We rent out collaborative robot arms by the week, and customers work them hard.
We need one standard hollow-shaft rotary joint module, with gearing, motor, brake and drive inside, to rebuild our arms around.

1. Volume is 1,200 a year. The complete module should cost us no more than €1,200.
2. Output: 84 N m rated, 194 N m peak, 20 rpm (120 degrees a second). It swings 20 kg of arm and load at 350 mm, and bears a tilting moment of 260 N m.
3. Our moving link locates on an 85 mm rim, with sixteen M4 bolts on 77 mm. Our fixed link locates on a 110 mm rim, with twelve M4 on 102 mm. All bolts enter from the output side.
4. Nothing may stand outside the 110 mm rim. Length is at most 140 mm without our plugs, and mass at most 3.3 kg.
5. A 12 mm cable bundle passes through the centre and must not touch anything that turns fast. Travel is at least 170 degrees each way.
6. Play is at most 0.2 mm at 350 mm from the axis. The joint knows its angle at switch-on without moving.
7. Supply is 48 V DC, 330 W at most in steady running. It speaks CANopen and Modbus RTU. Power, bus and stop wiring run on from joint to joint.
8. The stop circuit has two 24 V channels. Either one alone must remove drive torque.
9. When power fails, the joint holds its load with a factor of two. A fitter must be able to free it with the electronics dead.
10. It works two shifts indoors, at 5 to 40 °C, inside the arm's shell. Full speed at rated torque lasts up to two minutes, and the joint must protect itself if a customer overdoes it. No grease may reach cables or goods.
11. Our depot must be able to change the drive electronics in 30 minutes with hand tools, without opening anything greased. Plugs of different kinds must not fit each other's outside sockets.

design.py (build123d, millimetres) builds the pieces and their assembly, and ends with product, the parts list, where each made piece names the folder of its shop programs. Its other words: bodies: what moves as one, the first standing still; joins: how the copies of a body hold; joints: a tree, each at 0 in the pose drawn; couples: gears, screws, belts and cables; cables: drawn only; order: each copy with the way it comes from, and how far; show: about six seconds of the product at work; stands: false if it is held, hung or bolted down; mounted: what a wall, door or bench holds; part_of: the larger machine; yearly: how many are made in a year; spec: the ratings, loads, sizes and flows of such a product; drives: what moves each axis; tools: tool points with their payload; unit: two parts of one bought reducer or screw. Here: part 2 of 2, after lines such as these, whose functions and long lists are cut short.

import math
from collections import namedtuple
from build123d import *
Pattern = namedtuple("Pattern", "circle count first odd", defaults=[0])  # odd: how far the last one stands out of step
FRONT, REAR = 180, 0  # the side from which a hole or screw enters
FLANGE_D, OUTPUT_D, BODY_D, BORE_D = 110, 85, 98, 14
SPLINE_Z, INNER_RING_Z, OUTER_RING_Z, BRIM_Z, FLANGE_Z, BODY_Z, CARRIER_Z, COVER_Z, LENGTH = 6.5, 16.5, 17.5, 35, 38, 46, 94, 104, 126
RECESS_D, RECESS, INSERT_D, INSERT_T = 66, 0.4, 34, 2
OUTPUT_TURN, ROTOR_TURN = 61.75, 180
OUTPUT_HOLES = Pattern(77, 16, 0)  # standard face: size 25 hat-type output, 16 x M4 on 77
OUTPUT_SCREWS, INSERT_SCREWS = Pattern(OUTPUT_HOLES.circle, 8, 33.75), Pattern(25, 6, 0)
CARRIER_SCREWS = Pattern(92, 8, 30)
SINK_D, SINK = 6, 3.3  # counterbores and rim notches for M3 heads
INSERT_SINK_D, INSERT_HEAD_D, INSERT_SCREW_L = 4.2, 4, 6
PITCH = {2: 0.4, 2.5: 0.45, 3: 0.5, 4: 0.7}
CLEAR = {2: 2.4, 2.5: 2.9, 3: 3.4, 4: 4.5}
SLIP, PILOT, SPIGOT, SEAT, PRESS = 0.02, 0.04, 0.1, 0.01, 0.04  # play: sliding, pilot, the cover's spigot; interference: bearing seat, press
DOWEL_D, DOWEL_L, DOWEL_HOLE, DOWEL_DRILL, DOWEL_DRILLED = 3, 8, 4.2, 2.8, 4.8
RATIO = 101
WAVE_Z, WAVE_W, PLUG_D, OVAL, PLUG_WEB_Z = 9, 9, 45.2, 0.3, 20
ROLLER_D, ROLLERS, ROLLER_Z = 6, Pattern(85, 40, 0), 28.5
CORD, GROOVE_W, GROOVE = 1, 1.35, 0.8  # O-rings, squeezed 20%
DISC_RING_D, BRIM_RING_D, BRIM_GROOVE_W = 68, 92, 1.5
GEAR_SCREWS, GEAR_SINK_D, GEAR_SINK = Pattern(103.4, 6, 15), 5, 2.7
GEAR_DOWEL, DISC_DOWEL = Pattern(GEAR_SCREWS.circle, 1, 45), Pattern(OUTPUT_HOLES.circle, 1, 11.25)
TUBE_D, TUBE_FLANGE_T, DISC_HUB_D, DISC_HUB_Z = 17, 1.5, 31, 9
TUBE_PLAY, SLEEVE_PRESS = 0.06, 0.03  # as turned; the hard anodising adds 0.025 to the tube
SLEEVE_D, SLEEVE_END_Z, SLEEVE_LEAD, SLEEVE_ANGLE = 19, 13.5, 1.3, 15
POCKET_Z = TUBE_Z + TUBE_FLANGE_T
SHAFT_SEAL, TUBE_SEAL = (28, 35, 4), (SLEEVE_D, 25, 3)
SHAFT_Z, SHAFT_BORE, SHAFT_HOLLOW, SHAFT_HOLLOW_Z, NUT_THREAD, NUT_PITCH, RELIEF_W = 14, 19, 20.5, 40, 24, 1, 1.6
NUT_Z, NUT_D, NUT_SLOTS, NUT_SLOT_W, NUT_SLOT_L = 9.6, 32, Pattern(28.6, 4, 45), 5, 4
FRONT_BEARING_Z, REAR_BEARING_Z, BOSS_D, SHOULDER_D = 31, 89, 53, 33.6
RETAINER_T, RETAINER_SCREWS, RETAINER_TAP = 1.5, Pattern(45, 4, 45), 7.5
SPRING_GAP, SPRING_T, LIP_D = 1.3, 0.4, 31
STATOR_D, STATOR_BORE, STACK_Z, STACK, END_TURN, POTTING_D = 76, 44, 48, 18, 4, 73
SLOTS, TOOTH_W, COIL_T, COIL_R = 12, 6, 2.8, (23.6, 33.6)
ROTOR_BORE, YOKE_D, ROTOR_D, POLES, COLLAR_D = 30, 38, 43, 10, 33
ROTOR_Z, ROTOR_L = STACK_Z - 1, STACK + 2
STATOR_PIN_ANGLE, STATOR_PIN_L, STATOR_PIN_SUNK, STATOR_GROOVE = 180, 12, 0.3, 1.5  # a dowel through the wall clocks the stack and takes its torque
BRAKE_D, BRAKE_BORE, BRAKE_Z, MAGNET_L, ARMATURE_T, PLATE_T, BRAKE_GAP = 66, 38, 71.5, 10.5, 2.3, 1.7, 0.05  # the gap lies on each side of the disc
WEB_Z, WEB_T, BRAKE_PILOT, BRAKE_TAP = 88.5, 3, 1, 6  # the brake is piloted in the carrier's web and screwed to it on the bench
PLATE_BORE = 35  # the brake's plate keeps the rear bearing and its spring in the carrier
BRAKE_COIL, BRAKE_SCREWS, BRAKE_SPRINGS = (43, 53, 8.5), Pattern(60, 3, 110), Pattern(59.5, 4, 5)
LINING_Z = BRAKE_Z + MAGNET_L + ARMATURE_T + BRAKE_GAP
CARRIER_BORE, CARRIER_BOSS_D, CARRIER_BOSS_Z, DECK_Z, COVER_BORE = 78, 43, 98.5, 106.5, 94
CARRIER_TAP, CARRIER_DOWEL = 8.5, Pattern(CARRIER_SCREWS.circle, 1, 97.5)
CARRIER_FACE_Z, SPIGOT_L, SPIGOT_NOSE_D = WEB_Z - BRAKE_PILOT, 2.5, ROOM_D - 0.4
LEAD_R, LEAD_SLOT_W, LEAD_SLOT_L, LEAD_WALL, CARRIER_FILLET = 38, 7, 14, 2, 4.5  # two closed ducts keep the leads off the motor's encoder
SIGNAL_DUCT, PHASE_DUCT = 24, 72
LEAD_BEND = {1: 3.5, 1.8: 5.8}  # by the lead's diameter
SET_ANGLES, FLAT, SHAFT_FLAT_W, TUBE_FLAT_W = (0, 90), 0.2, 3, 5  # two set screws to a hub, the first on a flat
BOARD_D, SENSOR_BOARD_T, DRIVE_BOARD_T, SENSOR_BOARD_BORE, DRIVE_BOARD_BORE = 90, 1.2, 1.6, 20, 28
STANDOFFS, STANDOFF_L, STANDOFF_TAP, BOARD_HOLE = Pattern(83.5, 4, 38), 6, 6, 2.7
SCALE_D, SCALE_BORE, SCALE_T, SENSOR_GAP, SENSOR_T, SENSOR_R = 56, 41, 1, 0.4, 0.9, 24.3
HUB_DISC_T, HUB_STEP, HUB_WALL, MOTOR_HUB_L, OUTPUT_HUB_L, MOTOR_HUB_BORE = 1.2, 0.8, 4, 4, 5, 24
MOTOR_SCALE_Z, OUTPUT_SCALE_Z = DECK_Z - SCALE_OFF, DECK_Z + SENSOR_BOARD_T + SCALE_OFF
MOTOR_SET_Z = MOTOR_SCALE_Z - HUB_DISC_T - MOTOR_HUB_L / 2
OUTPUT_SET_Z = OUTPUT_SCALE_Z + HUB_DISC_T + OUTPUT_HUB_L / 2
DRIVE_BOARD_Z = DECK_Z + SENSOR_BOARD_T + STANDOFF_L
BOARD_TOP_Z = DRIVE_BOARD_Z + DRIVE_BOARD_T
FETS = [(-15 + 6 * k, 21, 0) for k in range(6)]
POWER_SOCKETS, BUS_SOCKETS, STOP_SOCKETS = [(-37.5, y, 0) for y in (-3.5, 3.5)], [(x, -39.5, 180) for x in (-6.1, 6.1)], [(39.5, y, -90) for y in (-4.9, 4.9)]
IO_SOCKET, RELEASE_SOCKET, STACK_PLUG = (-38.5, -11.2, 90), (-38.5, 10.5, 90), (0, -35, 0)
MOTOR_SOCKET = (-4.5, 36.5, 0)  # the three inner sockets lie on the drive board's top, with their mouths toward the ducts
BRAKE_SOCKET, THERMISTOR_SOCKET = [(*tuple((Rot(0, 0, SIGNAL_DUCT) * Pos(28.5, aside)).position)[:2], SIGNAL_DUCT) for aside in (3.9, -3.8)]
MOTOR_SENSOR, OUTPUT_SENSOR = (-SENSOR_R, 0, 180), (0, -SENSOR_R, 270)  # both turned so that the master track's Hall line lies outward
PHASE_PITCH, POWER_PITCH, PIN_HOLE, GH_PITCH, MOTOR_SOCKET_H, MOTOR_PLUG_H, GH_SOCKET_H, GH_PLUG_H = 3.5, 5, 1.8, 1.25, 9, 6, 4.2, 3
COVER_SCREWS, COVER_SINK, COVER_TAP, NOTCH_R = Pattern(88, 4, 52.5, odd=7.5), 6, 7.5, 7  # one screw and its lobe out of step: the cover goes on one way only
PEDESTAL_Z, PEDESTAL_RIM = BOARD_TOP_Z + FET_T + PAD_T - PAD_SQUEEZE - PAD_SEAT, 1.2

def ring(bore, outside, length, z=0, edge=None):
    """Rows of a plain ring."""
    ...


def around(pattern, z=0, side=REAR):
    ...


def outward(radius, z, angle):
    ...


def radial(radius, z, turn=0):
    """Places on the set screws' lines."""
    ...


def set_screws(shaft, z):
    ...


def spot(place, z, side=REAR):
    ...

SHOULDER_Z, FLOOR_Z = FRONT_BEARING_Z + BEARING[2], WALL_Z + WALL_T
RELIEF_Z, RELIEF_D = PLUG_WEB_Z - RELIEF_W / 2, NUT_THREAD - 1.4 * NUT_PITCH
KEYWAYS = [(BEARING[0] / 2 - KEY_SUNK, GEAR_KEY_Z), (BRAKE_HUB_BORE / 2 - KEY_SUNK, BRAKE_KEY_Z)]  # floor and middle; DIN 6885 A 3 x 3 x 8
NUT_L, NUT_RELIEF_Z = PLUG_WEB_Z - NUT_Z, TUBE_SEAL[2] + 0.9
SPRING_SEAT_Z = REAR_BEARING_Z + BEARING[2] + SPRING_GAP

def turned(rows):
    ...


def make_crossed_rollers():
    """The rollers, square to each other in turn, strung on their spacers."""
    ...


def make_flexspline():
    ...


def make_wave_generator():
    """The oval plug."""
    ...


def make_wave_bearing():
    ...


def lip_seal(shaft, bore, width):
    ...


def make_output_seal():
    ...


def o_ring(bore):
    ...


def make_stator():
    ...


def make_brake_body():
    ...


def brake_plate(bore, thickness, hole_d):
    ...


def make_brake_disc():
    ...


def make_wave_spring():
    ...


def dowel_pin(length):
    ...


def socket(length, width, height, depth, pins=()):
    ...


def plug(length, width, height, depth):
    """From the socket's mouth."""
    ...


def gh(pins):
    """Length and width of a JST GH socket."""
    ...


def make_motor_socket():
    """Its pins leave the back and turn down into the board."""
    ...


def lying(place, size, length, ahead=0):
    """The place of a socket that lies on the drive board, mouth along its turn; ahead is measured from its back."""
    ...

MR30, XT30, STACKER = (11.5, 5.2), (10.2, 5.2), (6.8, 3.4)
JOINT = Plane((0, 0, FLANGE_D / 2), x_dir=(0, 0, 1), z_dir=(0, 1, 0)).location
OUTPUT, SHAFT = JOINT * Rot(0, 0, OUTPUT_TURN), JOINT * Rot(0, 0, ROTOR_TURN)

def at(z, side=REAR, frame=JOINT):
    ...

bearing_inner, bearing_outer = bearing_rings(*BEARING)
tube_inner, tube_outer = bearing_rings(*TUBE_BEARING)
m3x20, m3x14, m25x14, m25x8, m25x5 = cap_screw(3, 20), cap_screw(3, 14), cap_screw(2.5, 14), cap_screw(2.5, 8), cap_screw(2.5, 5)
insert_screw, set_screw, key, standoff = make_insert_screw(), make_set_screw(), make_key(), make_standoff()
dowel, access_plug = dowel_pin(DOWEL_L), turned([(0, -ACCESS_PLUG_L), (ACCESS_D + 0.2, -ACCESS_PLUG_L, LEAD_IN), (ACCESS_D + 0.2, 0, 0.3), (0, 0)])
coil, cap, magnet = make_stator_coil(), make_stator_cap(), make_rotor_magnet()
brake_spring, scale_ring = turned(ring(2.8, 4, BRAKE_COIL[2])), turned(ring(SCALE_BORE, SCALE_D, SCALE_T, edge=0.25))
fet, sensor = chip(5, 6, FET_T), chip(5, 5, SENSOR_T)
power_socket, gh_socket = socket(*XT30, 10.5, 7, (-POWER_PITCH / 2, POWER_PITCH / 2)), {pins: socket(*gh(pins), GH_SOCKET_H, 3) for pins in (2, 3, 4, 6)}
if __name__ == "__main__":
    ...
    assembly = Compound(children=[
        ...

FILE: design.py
        at(ROLLER_Z) * make_crossed_rollers(),  # Crossed rollers-1
        at(OUTER_RING_Z + 0.2) * make_output_seal(),  # Output seal-1
        at(BRIM_Z) * make_flexspline(),  # Flexspline-1
        at(WAVE_Z, frame=SHAFT) * make_wave_generator(),  # Wave generator-1
        at(WAVE_Z, frame=SHAFT) * make_wave_bearing(),  # Wave bearing-1
        at(STACK_Z) * make_stator(),  # Stator-1
        *[JOINT * place * coil for place in around(Pattern(2 * COIL_R[0], SLOTS, 0), STACK_Z + STACK / 2)],  # Stator coil
        *[at(z, side) * cap for z, side in ((STACK_Z, FRONT), (STACK_Z + STACK, REAR))],  # Stator potting
        at(ROTOR_Z) * turned(ring(ROTOR_BORE, YOKE_D, ROTOR_L, edge=0.3)),  # Rotor-1
        *[JOINT * place * magnet for place in around(Pattern(0, POLES, 0), ROTOR_Z)],  # Rotor magnet
        at(BRAKE_Z) * make_brake_body(),  # Brake body-1
        at(BRAKE_Z + MAGNET_L - BRAKE_COIL[2]) * turned(ring(*BRAKE_COIL[:2], BRAKE_COIL[2] - 0.3)),  # Brake coil-1
        *[JOINT * place * brake_spring for place in around(BRAKE_SPRINGS, BRAKE_Z + MAGNET_L - BRAKE_COIL[2])],  # Brake spring
        at(BRAKE_Z + MAGNET_L) * brake_plate(BRAKE_BORE, ARMATURE_T, 5),  # Brake armature-1
        at(LINING_Z) * make_brake_disc(),  # Brake disc-1
        at(WEB_Z - PLATE_T) * brake_plate(PLATE_BORE, PLATE_T, CLEAR[3]),  # Brake plate-1
        *[at(z) * bearing_inner for z in (FRONT_BEARING_Z, REAR_BEARING_Z)],  # Shaft bearing inner
        *[at(z) * bearing_outer for z in (FRONT_BEARING_Z, REAR_BEARING_Z)],  # Shaft bearing outer
        at(PEDESTAL_Z) * tube_inner,  # Tube bearing inner-1
        at(PEDESTAL_Z) * tube_outer,  # Tube bearing outer-1
        at(SPRING_SEAT_Z - SPRING_GAP / 2) * make_wave_spring(),  # Wave spring-1
        at(FLOOR_Z, FRONT) * lip_seal(*SHAFT_SEAL),  # Shaft seal-1
        at(NUT_Z + TUBE_SEAL[2], FRONT) * lip_seal(*TUBE_SEAL),  # Tube seal-1
        at(SPLINE_Z + GROOVE / 2) * o_ring(DISC_RING_D),  # Disc O-ring-1
        at(FLANGE_Z + GROOVE / 2) * o_ring(BRIM_RING_D),  # Brim O-ring-1
        at(POCKET_Z + GROOVE_W / 2) * o_ring(SLEEVE_D),  # Tube O-ring-1
        *[at(z) * scale_ring for z in (MOTOR_SCALE_Z, OUTPUT_SCALE_Z - SCALE_T)],  # Encoder ring
        *[at(z, frame=SHAFT) * Pos(floor, 0) * key for floor, z in KEYWAYS],  # Key
        *[frame * around(pattern, z - DOWEL_L / 2)[0] * dowel for frame, pattern, z in ((JOINT, GEAR_DOWEL, FLANGE_Z), (JOINT, CARRIER_DOWEL, CARRIER_Z), (OUTPUT, DISC_DOWEL, SPLINE_Z))],  # Dowel
        JOINT * outward(BODY_D / 2 - STATOR_PIN_SUNK - STATOR_PIN_L, STACK_Z + STACK / 2, STATOR_PIN_ANGLE) * dowel_pin(STATOR_PIN_L),  # Stator pin-1
        *[JOINT * place * access_plug for place in radial(BODY_D / 2 - 0.3, MOTOR_SET_Z, ROTOR_TURN)],  # Access plug
        *[OUTPUT * place * m3x20 for place in around(OUTPUT_SCREWS, SINK, FRONT)],  # Output screw
        *[OUTPUT * place * insert_screw for place in around(INSERT_SCREWS, RECESS + (INSERT_SINK_D - INSERT_HEAD_D) / 2, FRONT)],  # Insert screw
        *[JOINT * place * m25x14 for place in around(GEAR_SCREWS, BODY_Z - GEAR_SINK)],  # Gear screw
        *[JOINT * place * m25x8 for place in around(RETAINER_SCREWS, FRONT_BEARING_Z - RETAINER_T, FRONT)],  # Retainer screw
        *[JOINT * place * m3x14 for place in around(BRAKE_SCREWS, WEB_Z + WEB_T)],  # Brake screw
        *[JOINT * place * m3x14 for place in around(CARRIER_SCREWS, COVER_Z - SINK)],  # Carrier screw
        *[JOINT * place * m3x20 for place in around(COVER_SCREWS, LENGTH - COVER_SINK)],  # Cover screw
        *[SHAFT * place * set_screw for place in set_screws(MOTOR_HUB_BORE - PILOT, MOTOR_SET_Z)],  # Set screw
        *[OUTPUT * place * set_screw for place in set_screws(TUBE_D - TUBE_PLAY, OUTPUT_SET_Z)],  # Set screw
        *[JOINT * place * standoff for place in around(STANDOFFS, DECK_Z + SENSOR_BOARD_T)],  # Standoff
        *[JOINT * place * m25x5 for place in around(STANDOFFS, BOARD_TOP_Z)],  # Board screw
        JOINT * spot(MOTOR_SENSOR, DECK_Z, FRONT) * sensor,  # Encoder sensor-1
        JOINT * spot(OUTPUT_SENSOR, DECK_Z + SENSOR_BOARD_T) * sensor,  # Encoder sensor-2
        JOINT * spot(STACK_PLUG, DECK_Z + SENSOR_BOARD_T + 1.5, FRONT) * plug(*STACKER, 1.5, 3),  # Stacking header-1
        JOINT * spot(STACK_PLUG, DRIVE_BOARD_Z, FRONT) * socket(*STACKER, STANDOFF_L - 1.5, 3.3),  # Stacking socket-1
        *[JOINT * spot(place, BOARD_TOP_Z) * fet for place in FETS],  # Power transistor
        *[JOINT * spot(place, BOARD_TOP_Z) * power_socket for place in POWER_SOCKETS],  # Power socket
        *[JOINT * spot(place, BOARD_TOP_Z) * gh_socket[6] for place in BUS_SOCKETS],  # Signal socket
        *[JOINT * spot(place, BOARD_TOP_Z) * gh_socket[4] for place in STOP_SOCKETS],  # Stop socket
        JOINT * spot(IO_SOCKET, BOARD_TOP_Z) * gh_socket[3],  # IO socket-1
        JOINT * spot(RELEASE_SOCKET, BOARD_TOP_Z) * gh_socket[2],  # Release socket-1
        JOINT * lying(MOTOR_SOCKET, MR30, MOTOR_SOCKET_H) * make_motor_socket(),  # Motor socket-1
        JOINT * lying(MOTOR_SOCKET, MR30, MOTOR_SOCKET_H, MOTOR_SOCKET_H) * plug(*MR30, MOTOR_PLUG_H, 6),  # Motor plug-1
        JOINT * lying(BRAKE_SOCKET, gh(2), GH_SOCKET_H) * gh_socket[2],  # Brake socket-1
        JOINT * lying(BRAKE_SOCKET, gh(2), GH_SOCKET_H, GH_SOCKET_H) * plug(*gh(2), GH_PLUG_H, 3),  # Brake plug-1
        JOINT * lying(THERMISTOR_SOCKET, gh(3), GH_SOCKET_H) * gh_socket[3],  # Thermistor socket-1
        JOINT * lying(THERMISTOR_SOCKET, gh(3), GH_SOCKET_H, GH_SOCKET_H) * plug(*gh(3), GH_PLUG_H, 3),  # Thermistor plug-1
    ])


# ---- The product

def copies(name, count, first=1):
    return [f"{name}-{k}" for k in range(first, first + count)]


def world(place):
    return [round(v, 3) for v in (JOINT * place).position]


def made(folder, material, finish):
    return {"folder": folder, "material": material, "finish": finish}


def bought(name, material, finish, grams, **more):
    return {"bought": name, "material": material, "finish": finish, "grams": grams, **more}


def threads(pattern, d, start, end):
    return [{"male": False, "d": d, "pitch": PITCH[d], "from": list(a.position), "to": list(b.position)} for a, b in zip(around(pattern, start), around(pattern, end))]


def axial_thread(male, d, pitch, start, end):
    return {"male": male, "d": d, "pitch": pitch, "from": [0, 0, start], "to": [0, 0, end]}


def lead(d, finish, start, heading, in_duct, end):
    """A wire from its winding through a duct and the boards' notches, bent over into its plug; it sways in the duct as the plug is drawn."""
    rising = end * Pos(0, -LEAD_BEND[d], LEAD_BEND[d])
    return {"d": d, "finish": finish, "through": [
        ["frame", world(start), heading], *[["frame", world(in_duct * Pos(0, 0, z)), BACK] for z in (CARRIER_FACE_Z, COVER_Z - SINK)],
        ["frame", world(rising), BACK], ["frame", world(end), [round(-v, 4) for v in (JOINT * end).z_axis.direction]]]}


def phase_lead(k, finish):
    line, end = Rot(0, 0, PHASE_DUCT), lying(MOTOR_SOCKET, MR30, MOTOR_SOCKET_H, MOTOR_SOCKET_H + MOTOR_PLUG_H) * Pos(k * PHASE_PITCH, 0)
    return lead(1.8, finish, line * Pos(LEAD_START_R, 2.2 * k, WINDING_END_Z), BACK, line * Pos(LEAD_R + 2.1 * k, 0.8 * k), end)


def signal_lead(finish, place, pins, pin, start_r, start_z, heading):
    line, end = Rot(0, 0, SIGNAL_DUCT), lying(place, gh(pins), GH_SOCKET_H, GH_SOCKET_H + GH_PLUG_H) * Pos((pin - (pins + 1) / 2) * GH_PITCH, 0)
    aside = (line.inverse() * end).position.Y
    return lead(1, finish, line * Pos(start_r, aside, start_z), heading, line * Pos(LEAD_R, aside), end)


BACK, FORTH = [0, 1, 0], [0, -1, 0]
AXIS_AT = [0, 0, FLANGE_D / 2]
GEAR = "strain wave reducer, hat type, size 25, ratio 101, with crossed roller bearing, wave generator's hub chamfered to a 27.5 mm face"
MOTOR = "frameless servo motor 76 x 18, 12 slots, 10 poles, 48 V 300 W, 2.9 N m peak, with thermistor"
BRAKE = "spring-applied brake 66 x 17, 12 V 7 W, 2 N m, air gap 0.1"
GEAR_PARTS = ["Output bearing outer ring-1", "Output bearing inner ring-1", "Crossed rollers-1", "Output seal-1", "Flexspline-1", "Circular spline-1", "Wave generator-1", "Wave bearing-1"]
BRAKE_PARTS = ["Brake body-1", "Brake coil-1", "Brake armature-1", "Brake disc-1", "Brake plate-1", *copies("Brake spring", BRAKE_SPRINGS.count)]
ON_TOP = [*copies("Power transistor", len(FETS)), *copies("Power socket", 2), *copies("Signal socket", 2), *copies("Stop socket", 2),
          "IO socket-1", "Release socket-1", "Motor socket-1", "Brake socket-1", "Thermistor socket-1"]
WINDING_END_Z, LEAD_START_R = STACK_Z + STACK + END_TURN, POTTING_D / 2 - 1.5


def put(names, way, travel):
    return {"put": [names] if isinstance(names, str) else names, "from": way, "travel": travel}


def way(angle, frame=JOINT):
    """Outward at that angle."""
    return [round(v, 4) for v in (frame * Rot(0, 0, angle)).x_axis.direction]


product = {
    "name": "Integrated robot joint module, size 25",
    "yearly": 1200,
    "pieces": {
        "Housing": made("housing", "aluminium 6061-T6", "aluminium"),
        "Carrier": made("carrier", "aluminium 6061-T6", "aluminium"),
        "Rear cover": made("rear_cover", "aluminium 6061-T6", "#8f8d88 anodised aluminium"),
        "Output disc": made("output_disc", "aluminium 7075-T6", "aluminium"),
        "Centre insert": made("centre_insert", "stainless steel 303", "#8b8e94 steel"),
        "Output tube": made("output_tube", "aluminium 6061-T6", "#121212 anodised aluminium"),
        "Seal sleeve": made("seal_sleeve", "bearing steel 100Cr6", "steel"),
        "Motor shaft": {**made("motor_shaft", "alloy steel 42CrMo4", "steel"), "threads": [axial_thread(True, NUT_THREAD, NUT_PITCH, 0, RELIEF_Z - SHAFT_Z)]},
        "Shaft nut": {**made("shaft_nut", "steel C45", "blackened steel"), "threads": [axial_thread(False, NUT_THREAD, NUT_PITCH, NUT_L, NUT_RELIEF_Z + RELIEF_W)]},
        "Bearing retainer": made("bearing_retainer", "stainless steel 304", "stainless steel"),
        "Brake hub": made("brake_hub", "steel C45", "blackened steel"),
        "Motor encoder hub": made("motor_encoder_hub", "aluminium 6061-T6", "aluminium"),
        "Output encoder hub": made("output_encoder_hub", "aluminium 6061-T6", "aluminium"),
        "Sensor board": made("sensor_board", "FR4", "#14532d plastic"),
        "Drive board": made("drive_board", "FR4", "#14532d plastic"),
        "Thermal pad": made("thermal_pad", "silicone", "#7f9fc0 rubber"),
        "Circular spline": bought(GEAR, "ductile iron", "#5d5956 steel", 170),
        "Output bearing inner ring": bought(GEAR, "bearing steel 100Cr6", "steel", 215, threads=threads(OUTPUT_HOLES, 4, 0, 8) + threads(OUTPUT_SCREWS, 3, 0, 8)),
        "Output bearing outer ring": bought(GEAR, "bearing steel 100Cr6", "blackened steel", 400, threads=threads(GEAR_SCREWS, 2.5, BRIM_Z - OUTER_RING_Z, BRIM_Z - OUTER_RING_Z - 7.5)),
        "Crossed rollers": bought(GEAR, "bearing steel 100Cr6", "steel", 50),
        "Output seal": bought(GEAR, "rubber NBR", "black rubber", 7),
        "Flexspline": bought(GEAR, "alloy steel 42CrMo4", "steel", 100),
        "Wave generator": bought(GEAR, "alloy steel 42CrMo4", "steel", 75),
        "Wave bearing": bought(GEAR, "bearing steel 100Cr6", "steel", 52),
        "Stator": bought(MOTOR, "electrical steel M270-35A", "#5a5f66 steel", 245),
        "Stator coil": bought(MOTOR, "copper", "copper", 9),
        "Stator potting": bought(MOTOR, "epoxy", "#26282b plastic", 7),
        "Rotor": bought(MOTOR, "steel C45", "steel", 66),
        "Rotor magnet": bought(MOTOR, "neodymium", "chrome", 4.2),
        "Brake body": bought(BRAKE, "mild steel S235", "zinc steel", 125, threads=threads(BRAKE_SCREWS, 3, MAGNET_L, MAGNET_L - BRAKE_TAP)),
        "Brake coil": bought(BRAKE, "copper", "copper", 30),
        "Brake spring": bought(BRAKE, "spring steel", "steel", 0.3),
        "Brake armature": bought(BRAKE, "mild steel S235", "zinc steel", 39),
        "Brake disc": bought(BRAKE, "friction lining", "#5b4632 plastic", 7),
        "Brake plate": bought(BRAKE, "mild steel S235", "zinc steel", 29),
        "Shaft bearing inner": {"bought": "BEARING 6805", "grams": 7},
        "Shaft bearing outer": {"bought": "BEARING 6805", "grams": 15},
        "Tube bearing inner": {"bought": "BEARING 6803", "grams": 2.5},
        "Tube bearing outer": {"bought": "BEARING 6803", "grams": 5.5},
        "Wave spring": bought("wave spring washer 36.6 x 31 x 0.4 for 37 mm bearing bores, 2.8 free, 60 N at 1.3", "spring steel", "steel", 0.9, flexible=True),
        "Shaft seal": bought("radial lip seal 28 x 35 x 4 NBR", "rubber NBR", "black rubber", 3),
        "Tube seal": bought("radial lip seal 19 x 25 x 3 NBR", "rubber NBR", "black rubber", 1.5),
        "Disc O-ring": {"bought": f"ORING {DISC_RING_D}x{CORD}", "material": "rubber NBR"},
        "Brim O-ring": {"bought": f"ORING {BRIM_RING_D}x{CORD}", "material": "rubber NBR"},
        "Tube O-ring": {"bought": f"ORING {SLEEVE_D}x{CORD}", "material": "rubber NBR"},
        "Encoder ring": bought("magnetic scale ring 56 x 41, two tracks, 64 pole pairs", "ferrite", "#3a2f2a plastic", 4),
        "Key": bought("parallel key DIN 6885 A 3 x 3 x 8", "steel C45", "steel", 0.5),
        "Dowel": {"bought": f"ISO2338 {DOWEL_D}x{DOWEL_L}"},
        "Stator pin": {"bought": f"ISO2338 {DOWEL_D}x{STATOR_PIN_L}"},
        "Access plug": bought("blanking plug for 4 mm holes", "silicone", "#8f8d88 rubber", 0.1),
        "Output screw": {"bought": "ISO4762 M3x20", "finish": "stainless steel"},
        "Insert screw": bought("countersunk socket screw DIN 7991 M2x6", "stainless steel 304", "stainless steel", 0.2, threads=[axial_thread(True, 2, PITCH[2], -1, -INSERT_SCREW_L)]),
        "Gear screw": {"bought": "ISO4762 M2.5x14"},
        "Retainer screw": {"bought": "ISO4762 M2.5x8"},
        "Brake screw": {"bought": "ISO4762 M3x14", "finish": "blackened steel"},
        "Carrier screw": {"bought": "ISO4762 M3x14", "finish": "blackened steel"},
        "Cover screw": {"bought": "ISO4762 M3x20"},
        "Set screw": {"bought": "ISO4026 M2.5x4"},
        "Standoff": bought("hexagon standoff M2.5 x 6, male and female", "brass C360", "brass", 0.9,
                           threads=[axial_thread(True, 2.5, PITCH[2.5], 0, -STANDOFF_L), axial_thread(False, 2.5, PITCH[2.5], STANDOFF_L, STANDOFF_L - 4.5)]),
        "Board screw": {"bought": "ISO4762 M2.5x5"},
        "Encoder sensor": bought("iC-MU absolute magnetic encoder chip, 20 bit, 5 V", "epoxy", "black plastic", 0.1),
        "Stacking header": bought("board-to-board header 2 x 5, 1.27 mm", "PA6-GF30 V0", "black plastic", 0.2),
        "Stacking socket": bought("board-to-board socket 2 x 5, 1.27 mm", "PA6-GF30 V0", "black plastic", 0.3),
        "Power transistor": bought("MOSFET BSC040N10NS5, 100 V 100 A", "epoxy", "black plastic", 0.1),
        "Power socket": bought("XT30UPB-M socket, 15 A, 30 A peak", "PA6-GF30 V0", "#e8b90f plastic", 1.2),
        "Signal socket": bought("JST GH socket BM06B, 6 pins", "PA6-GF30 V0", "#e9e2cf plastic", 0.3),
        "Stop socket": bought("JST GH socket BM04B, 4 pins", "PA6-GF30 V0", "#e9e2cf plastic", 0.25),
        "IO socket": bought("JST GH socket BM03B, 3 pins", "PA6-GF30 V0", "#e9e2cf plastic", 0.2),
        "Release socket": bought("JST GH socket BM02B, 2 pins", "PA6-GF30 V0", "#e9e2cf plastic", 0.15),
        "Motor socket": bought("MR30PW right-angle socket, 3 pins, 15 A, 30 A peak", "PA6-GF30 V0", "#e8b90f plastic", 1.5),
        "Motor plug": bought("MR30 plug, 3 pins, 15 A, 30 A peak", "PA6-GF30 V0", "#e8b90f plastic", 1.5),
        "Brake socket": bought("JST GH side-entry socket SM02B, 2 pins", "PA6-GF30 V0", "#e9e2cf plastic", 0.15),
        "Brake plug": bought("JST GH plug GHR-02V", "PA6-GF30 V0", "#e9e2cf plastic", 0.1),
        "Thermistor socket": bought("JST GH side-entry socket SM03B, 3 pins", "PA6-GF30 V0", "#e9e2cf plastic", 0.2),
        "Thermistor plug": bought("JST GH plug GHR-03V", "PA6-GF30 V0", "#e9e2cf plastic", 0.1),
    },
    "bodies": {
        "frame": ["Housing-1"],
        "output": ["Output disc-1", "Centre insert-1", "Output tube-1", "Seal sleeve-1", "Circular spline-1", "Output bearing inner ring-1", "Output encoder hub-1", "Encoder ring-2", "Tube bearing inner-1",
                   "Disc O-ring-1", "Tube O-ring-1", "Dowel-3", *copies("Output screw", OUTPUT_SCREWS.count), *copies("Insert screw", INSERT_SCREWS.count), *copies("Set screw", 2, 3)],
        "rotor": ["Motor shaft-1", "Rotor-1", *copies("Rotor magnet", POLES), "Wave generator-1", "Wave bearing-1", "Shaft nut-1", "Tube seal-1", "Brake hub-1", "Brake disc-1",
                  "Motor encoder hub-1", "Encoder ring-1", *copies("Shaft bearing inner", 2), *copies("Key", 2), *copies("Set screw", 2)],
    },
    "joins": [
        ["Stator-1", "Housing-1", "glue"], ["Stator pin-1", "Housing-1", "press"], ["Rotor-1", "Motor shaft-1", "press"], ["Seal sleeve-1", "Output tube-1", "press"],
        ["Shaft bearing inner-1", "Motor shaft-1", "press"],  # the rear one is a push fit, held against the brake hub by the wave spring, and comes off with the carrier
        *[[name, "Carrier-1", "press"] for name in copies("Access plug", 2)],
        ["Tube bearing outer-1", "Rear cover-1", "glue"],  # its inner ring slides on the tube, so that the cover comes off
        ["Shaft nut-1", "Motor shaft-1", "glue"],  # thread locker, which also seals the thread; every screw has it too, the set screws at 0.1 N m
        ["Shaft seal-1", "Housing-1", "press"], ["Tube seal-1", "Shaft nut-1", "press"],
        ["Dowel-1", "Housing-1", "press"], ["Dowel-2", "Housing-1", "press"], ["Dowel-3", "Output disc-1", "press"],
        ["Encoder ring-1", "Motor encoder hub-1", "glue"], ["Encoder ring-2", "Output encoder hub-1", "glue"],
        *[[name, "Sensor board-1", "solder"] for name in ("Encoder sensor-1", "Encoder sensor-2", "Stacking header-1")],
        *[[name, "Drive board-1", "solder"] for name in [*ON_TOP, "Stacking socket-1"]],
        *[[f"{name} plug-1", f"{name} socket-1", "press"] for name in ("Motor", "Brake", "Thermistor")],  # the MR30 grips by its contacts and the GH plugs latch
    ],
    "joints": [
        {"name": "output", "type": "hinge", "on": "frame", "moves": "output", "at": world(Pos(0, 0, ROLLER_Z)), "axis": BACK},  # endless; only the arm's cables limit it
        {"name": "rotor", "type": "hinge", "on": "frame", "moves": "rotor", "at": world(Pos(0, 0, STACK_Z)), "axis": BACK},
    ],
    # The wave bearing drives the circular spline through the flexspline's teeth, and only its inner ring turns with the rotor
    "couples": [{"follows": "rotor", "drive": "output", "ratio": RATIO, "between": ["Wave bearing-1", "Circular spline-1"], "unit": True}],
    # 1.44 N m rated and 2.9 N m peak at the motor, less 0.09 for its two lip seals, times 101, at 72%: 98 and 204 N m; the joint is rated at 84 and 194.
    # 20 kg on a link of 350 mm ask 69 N m, which leaves 125 for speeding up. The brake's 2 N m hold 202, and 280 with the gear's friction.
    "drives": [{"joint": "output", "by": ["Stator-1", "Rotor-1"], "rated": 84, "peak": 194, "speed": 120, "brake": True}],
    "tools": [{"on": "Output disc-1", "at": AXIS_AT, "payload_kg": 20}],

    # Rails, all on the drive board:
    #   48 V bus, 7 A rated and 15 A peak, by one XT30 from the arm's supply, which fuses it and clamps what braking returns, and on by the other.
    #     All on it bears 100 V, and the surge diode keeps it under 95 when it is plugged in live; at 58 V the controller's comparator shorts the windings and drops the brake
    #   12 V, 0.85 A of 1, LM5164 behind a 2 A fuse: gate drivers and brake, by way of stop channel A
    #   5 V, 0.5 A, TPS560200: encoders and the pulse buffer.  3.3 V, 0.2 A, AP2112K: STM32G431, current amplifiers, CAN and RS-485 transceivers
    # Motor: 8.5 A rated, 17 A peak; three LM5109 half bridges of 100 V 100 A transistors, 1 milliohm shunts; three 18 AWG leads to the MR30 (15 A, 30 A peak)
    # Brake: 12 V 0.58 A, between a high-side and a low-side switch that the controller reads back and tries in turn; an 18 V clamp drops it fast; two 26 AWG leads to the 2-pin GH.
    #   A 12 V battery on the release socket lifts it with the drive dead, while the button in the battery's lead is held
    # Stop: two isolated 24 V inputs, in and on by the two stop sockets. A takes the supply from gate drivers and brake; B, and A too, blocks the pulses and the brake's low side
    # Winding thermistor: a controller input, which lowers the current at 100 C; two 26 AWG leads to the 3-pin GH
    # Case thermistor, on the sensor board: lowers speed and current at 60 C, for the gear's grease; the losses at rated torque and full speed, at most 154 W, are borne for minutes only
    # Motor and output encoders: iC-MU chips, each with its EEPROM, on the sensor board; SPI and 5 V by the stacking connector
    # CANopen and Modbus RTU: in and on by the two bus sockets, terminated by a plug in the last joint; the arm's own cables pass through the tube
    "cables": [
        *[phase_lead(k, f"{colour} rubber") for k, colour in ((-1, "red"), (0, "yellow"), (1, "blue"))],
        *[signal_lead("white rubber", THERMISTOR_SOCKET, 3, pin, LEAD_START_R, WINDING_END_Z, BACK) for pin in (1, 3)],
        *[signal_lead(f"{colour} rubber", BRAKE_SOCKET, 2, pin, BRAKE_D / 2 - 0.4, BRAKE_Z + MAGNET_L / 2, way(SIGNAL_DUCT)) for pin, colour in ((1, "red"), (2, "black"))],
    ],
    "order": [
        {"put": ["Housing-1"]}, put("Stator pin-1", way(STATOR_PIN_ANGLE), 15),
        put(["Stator-1", *copies("Stator coil", SLOTS), *copies("Stator potting", 2)], BACK, 60),
        put("Shaft seal-1", BACK, 60), put(["Shaft bearing outer-1", "Shaft bearing inner-1"], FORTH, 15), put("Bearing retainer-1", FORTH, 10),
        put(copies("Retainer screw", RETAINER_SCREWS.count), FORTH, 15),
        {"group": "rotor", "steps": [{"put": ["Motor shaft-1"]}, put(["Rotor-1", *copies("Rotor magnet", POLES)], BACK, 65), put("Key-2", way(0, SHAFT), 10)]},
        put("@rotor", BACK, 90),  # on a mandrel, against a sleeve under the bearing's inner ring
        {"put": ["Key-1"], "path": [[0, 0, -2], [0, -25, 0]]}, put("Dowel-1", FORTH, 30), put("Brim O-ring-1", FORTH, 30),
        put(GEAR_PARTS, FORTH, 35), put(copies("Gear screw", GEAR_SCREWS.count), BACK, 80),
        put("Brake hub-1", BACK, 55),  # its square holds the shaft while the nut is tightened
        {"group": "nut", "steps": [{"put": ["Shaft nut-1"]}, put("Tube seal-1", FORTH, 10)]}, put("@nut", FORTH, 20), put("Dowel-2", BACK, 45),
        {"group": "carrier", "steps": [{"put": ["Carrier-1"]}, put("Wave spring-1", FORTH, 15), put(["Shaft bearing outer-2", "Shaft bearing inner-2"], FORTH, 15),
                                       put(BRAKE_PARTS, FORTH, 15), put(copies("Brake screw", BRAKE_SCREWS.count), BACK, 35)]},
        # The brake is lifted by its plug, and the shaft turned by its nut: first until the square enters the disc, then until its flat faces an access hole
        put("@carrier", BACK, 60), put(copies("Carrier screw", CARRIER_SCREWS.count), BACK, 45),
        {"group": "motor encoder", "steps": [{"put": ["Motor encoder hub-1"]}, put("Encoder ring-1", BACK, 10)]},
        put("@motor encoder", BACK, 35),  # its ring clings to a stepped steel gauge on the carrier's deck, the chip's height and the gap below it
        *[put(name, way(angle, SHAFT), 45) for pair in (copies("Set screw", 2), copies("Access plug", 2)) for name, angle in zip(pair, SET_ANGLES)],
        put("Disc O-ring-1", FORTH, 10),
        {"group": "disc", "steps": [{"put": ["Output disc-1"]}, put("Dowel-3", BACK, 12)]}, put("@disc", FORTH, 15),
        put(copies("Output screw", OUTPUT_SCREWS.count), FORTH, 30), put("Tube O-ring-1", FORTH, 10),
        {"group": "tube", "steps": [{"put": ["Output tube-1"]}, put("Seal sleeve-1", BACK, 125)]},
        put("@tube", FORTH, 135), put("Centre insert-1", FORTH, 10), put(copies("Insert screw", INSERT_SCREWS.count), FORTH, 15),
        {"group": "sensor board", "steps": [{"put": ["Sensor board-1"]}, put("Encoder sensor-1", FORTH, 10), put(["Encoder sensor-2", "Stacking header-1"], BACK, 10)]},
        put("@sensor board", BACK, 25), put(copies("Standoff", STANDOFFS.count), BACK, 30),
        {"group": "output encoder", "steps": [{"put": ["Output encoder hub-1"]}, put("Encoder ring-2", FORTH, 10)]},
        put("@output encoder", BACK, 25),  # down onto a feeler gauge that lies on the chip, in open view
        *[put(name, way(angle, OUTPUT), 45) for name, angle in zip(copies("Set screw", 2, 3), SET_ANGLES)],
        {"group": "drive board", "steps": [{"put": ["Drive board-1"]}, put(ON_TOP, BACK, 15), put("Stacking socket-1", FORTH, 15)]},
        put("@drive board", BACK, 35), put(copies("Board screw", STANDOFFS.count), BACK, 20),
        {"put": ["Motor plug-1"], "path": [[0, 0, 7], [0, 15, 0]]}, {"put": ["Brake plug-1", "Thermistor plug-1"], "path": [[round(4 * v, 3) for v in way(SIGNAL_DUCT)], [0, 15, 0]]},
        {"group": "cover", "steps": [{"put": ["Rear cover-1"]}, put(["Tube bearing outer-1", "Tube bearing inner-1"], FORTH, 25), put("Thermal pad-1", FORTH, 25)]},
        put("@cover", BACK, 30), put(copies("Cover screw", COVER_SCREWS.count), BACK, 30),
    ],
    "show": [{"move": {"output": 180}, "seconds": 1.6}, {"move": {"output": -180}, "seconds": 3.2}, {"move": {"output": 0}, "seconds": 1.6}],
    "stands": False, "mounted": ["Output bearing outer ring-1", "Housing-1"], "part_of": "collaborative robot arm",
    "spec": {
        "size": [FLANGE_D, LENGTH, FLANGE_D],
        "grams": 3000,
        "volts": 48, "watts": 330,
        "mates": [["Output disc-1", "PCD 77"], ["Output bearing outer ring-1", "PCD 102"]],
        "loads": [{"joint": "output", "newton_metres": 194},
                  {"on": "Output disc-1", "newtons": 1000, "way": [0, 0, -1], "at": world(Pos(0, 0, ROLLER_Z - 260))}],  # the rated tilting moment, 260 N m
    },
}
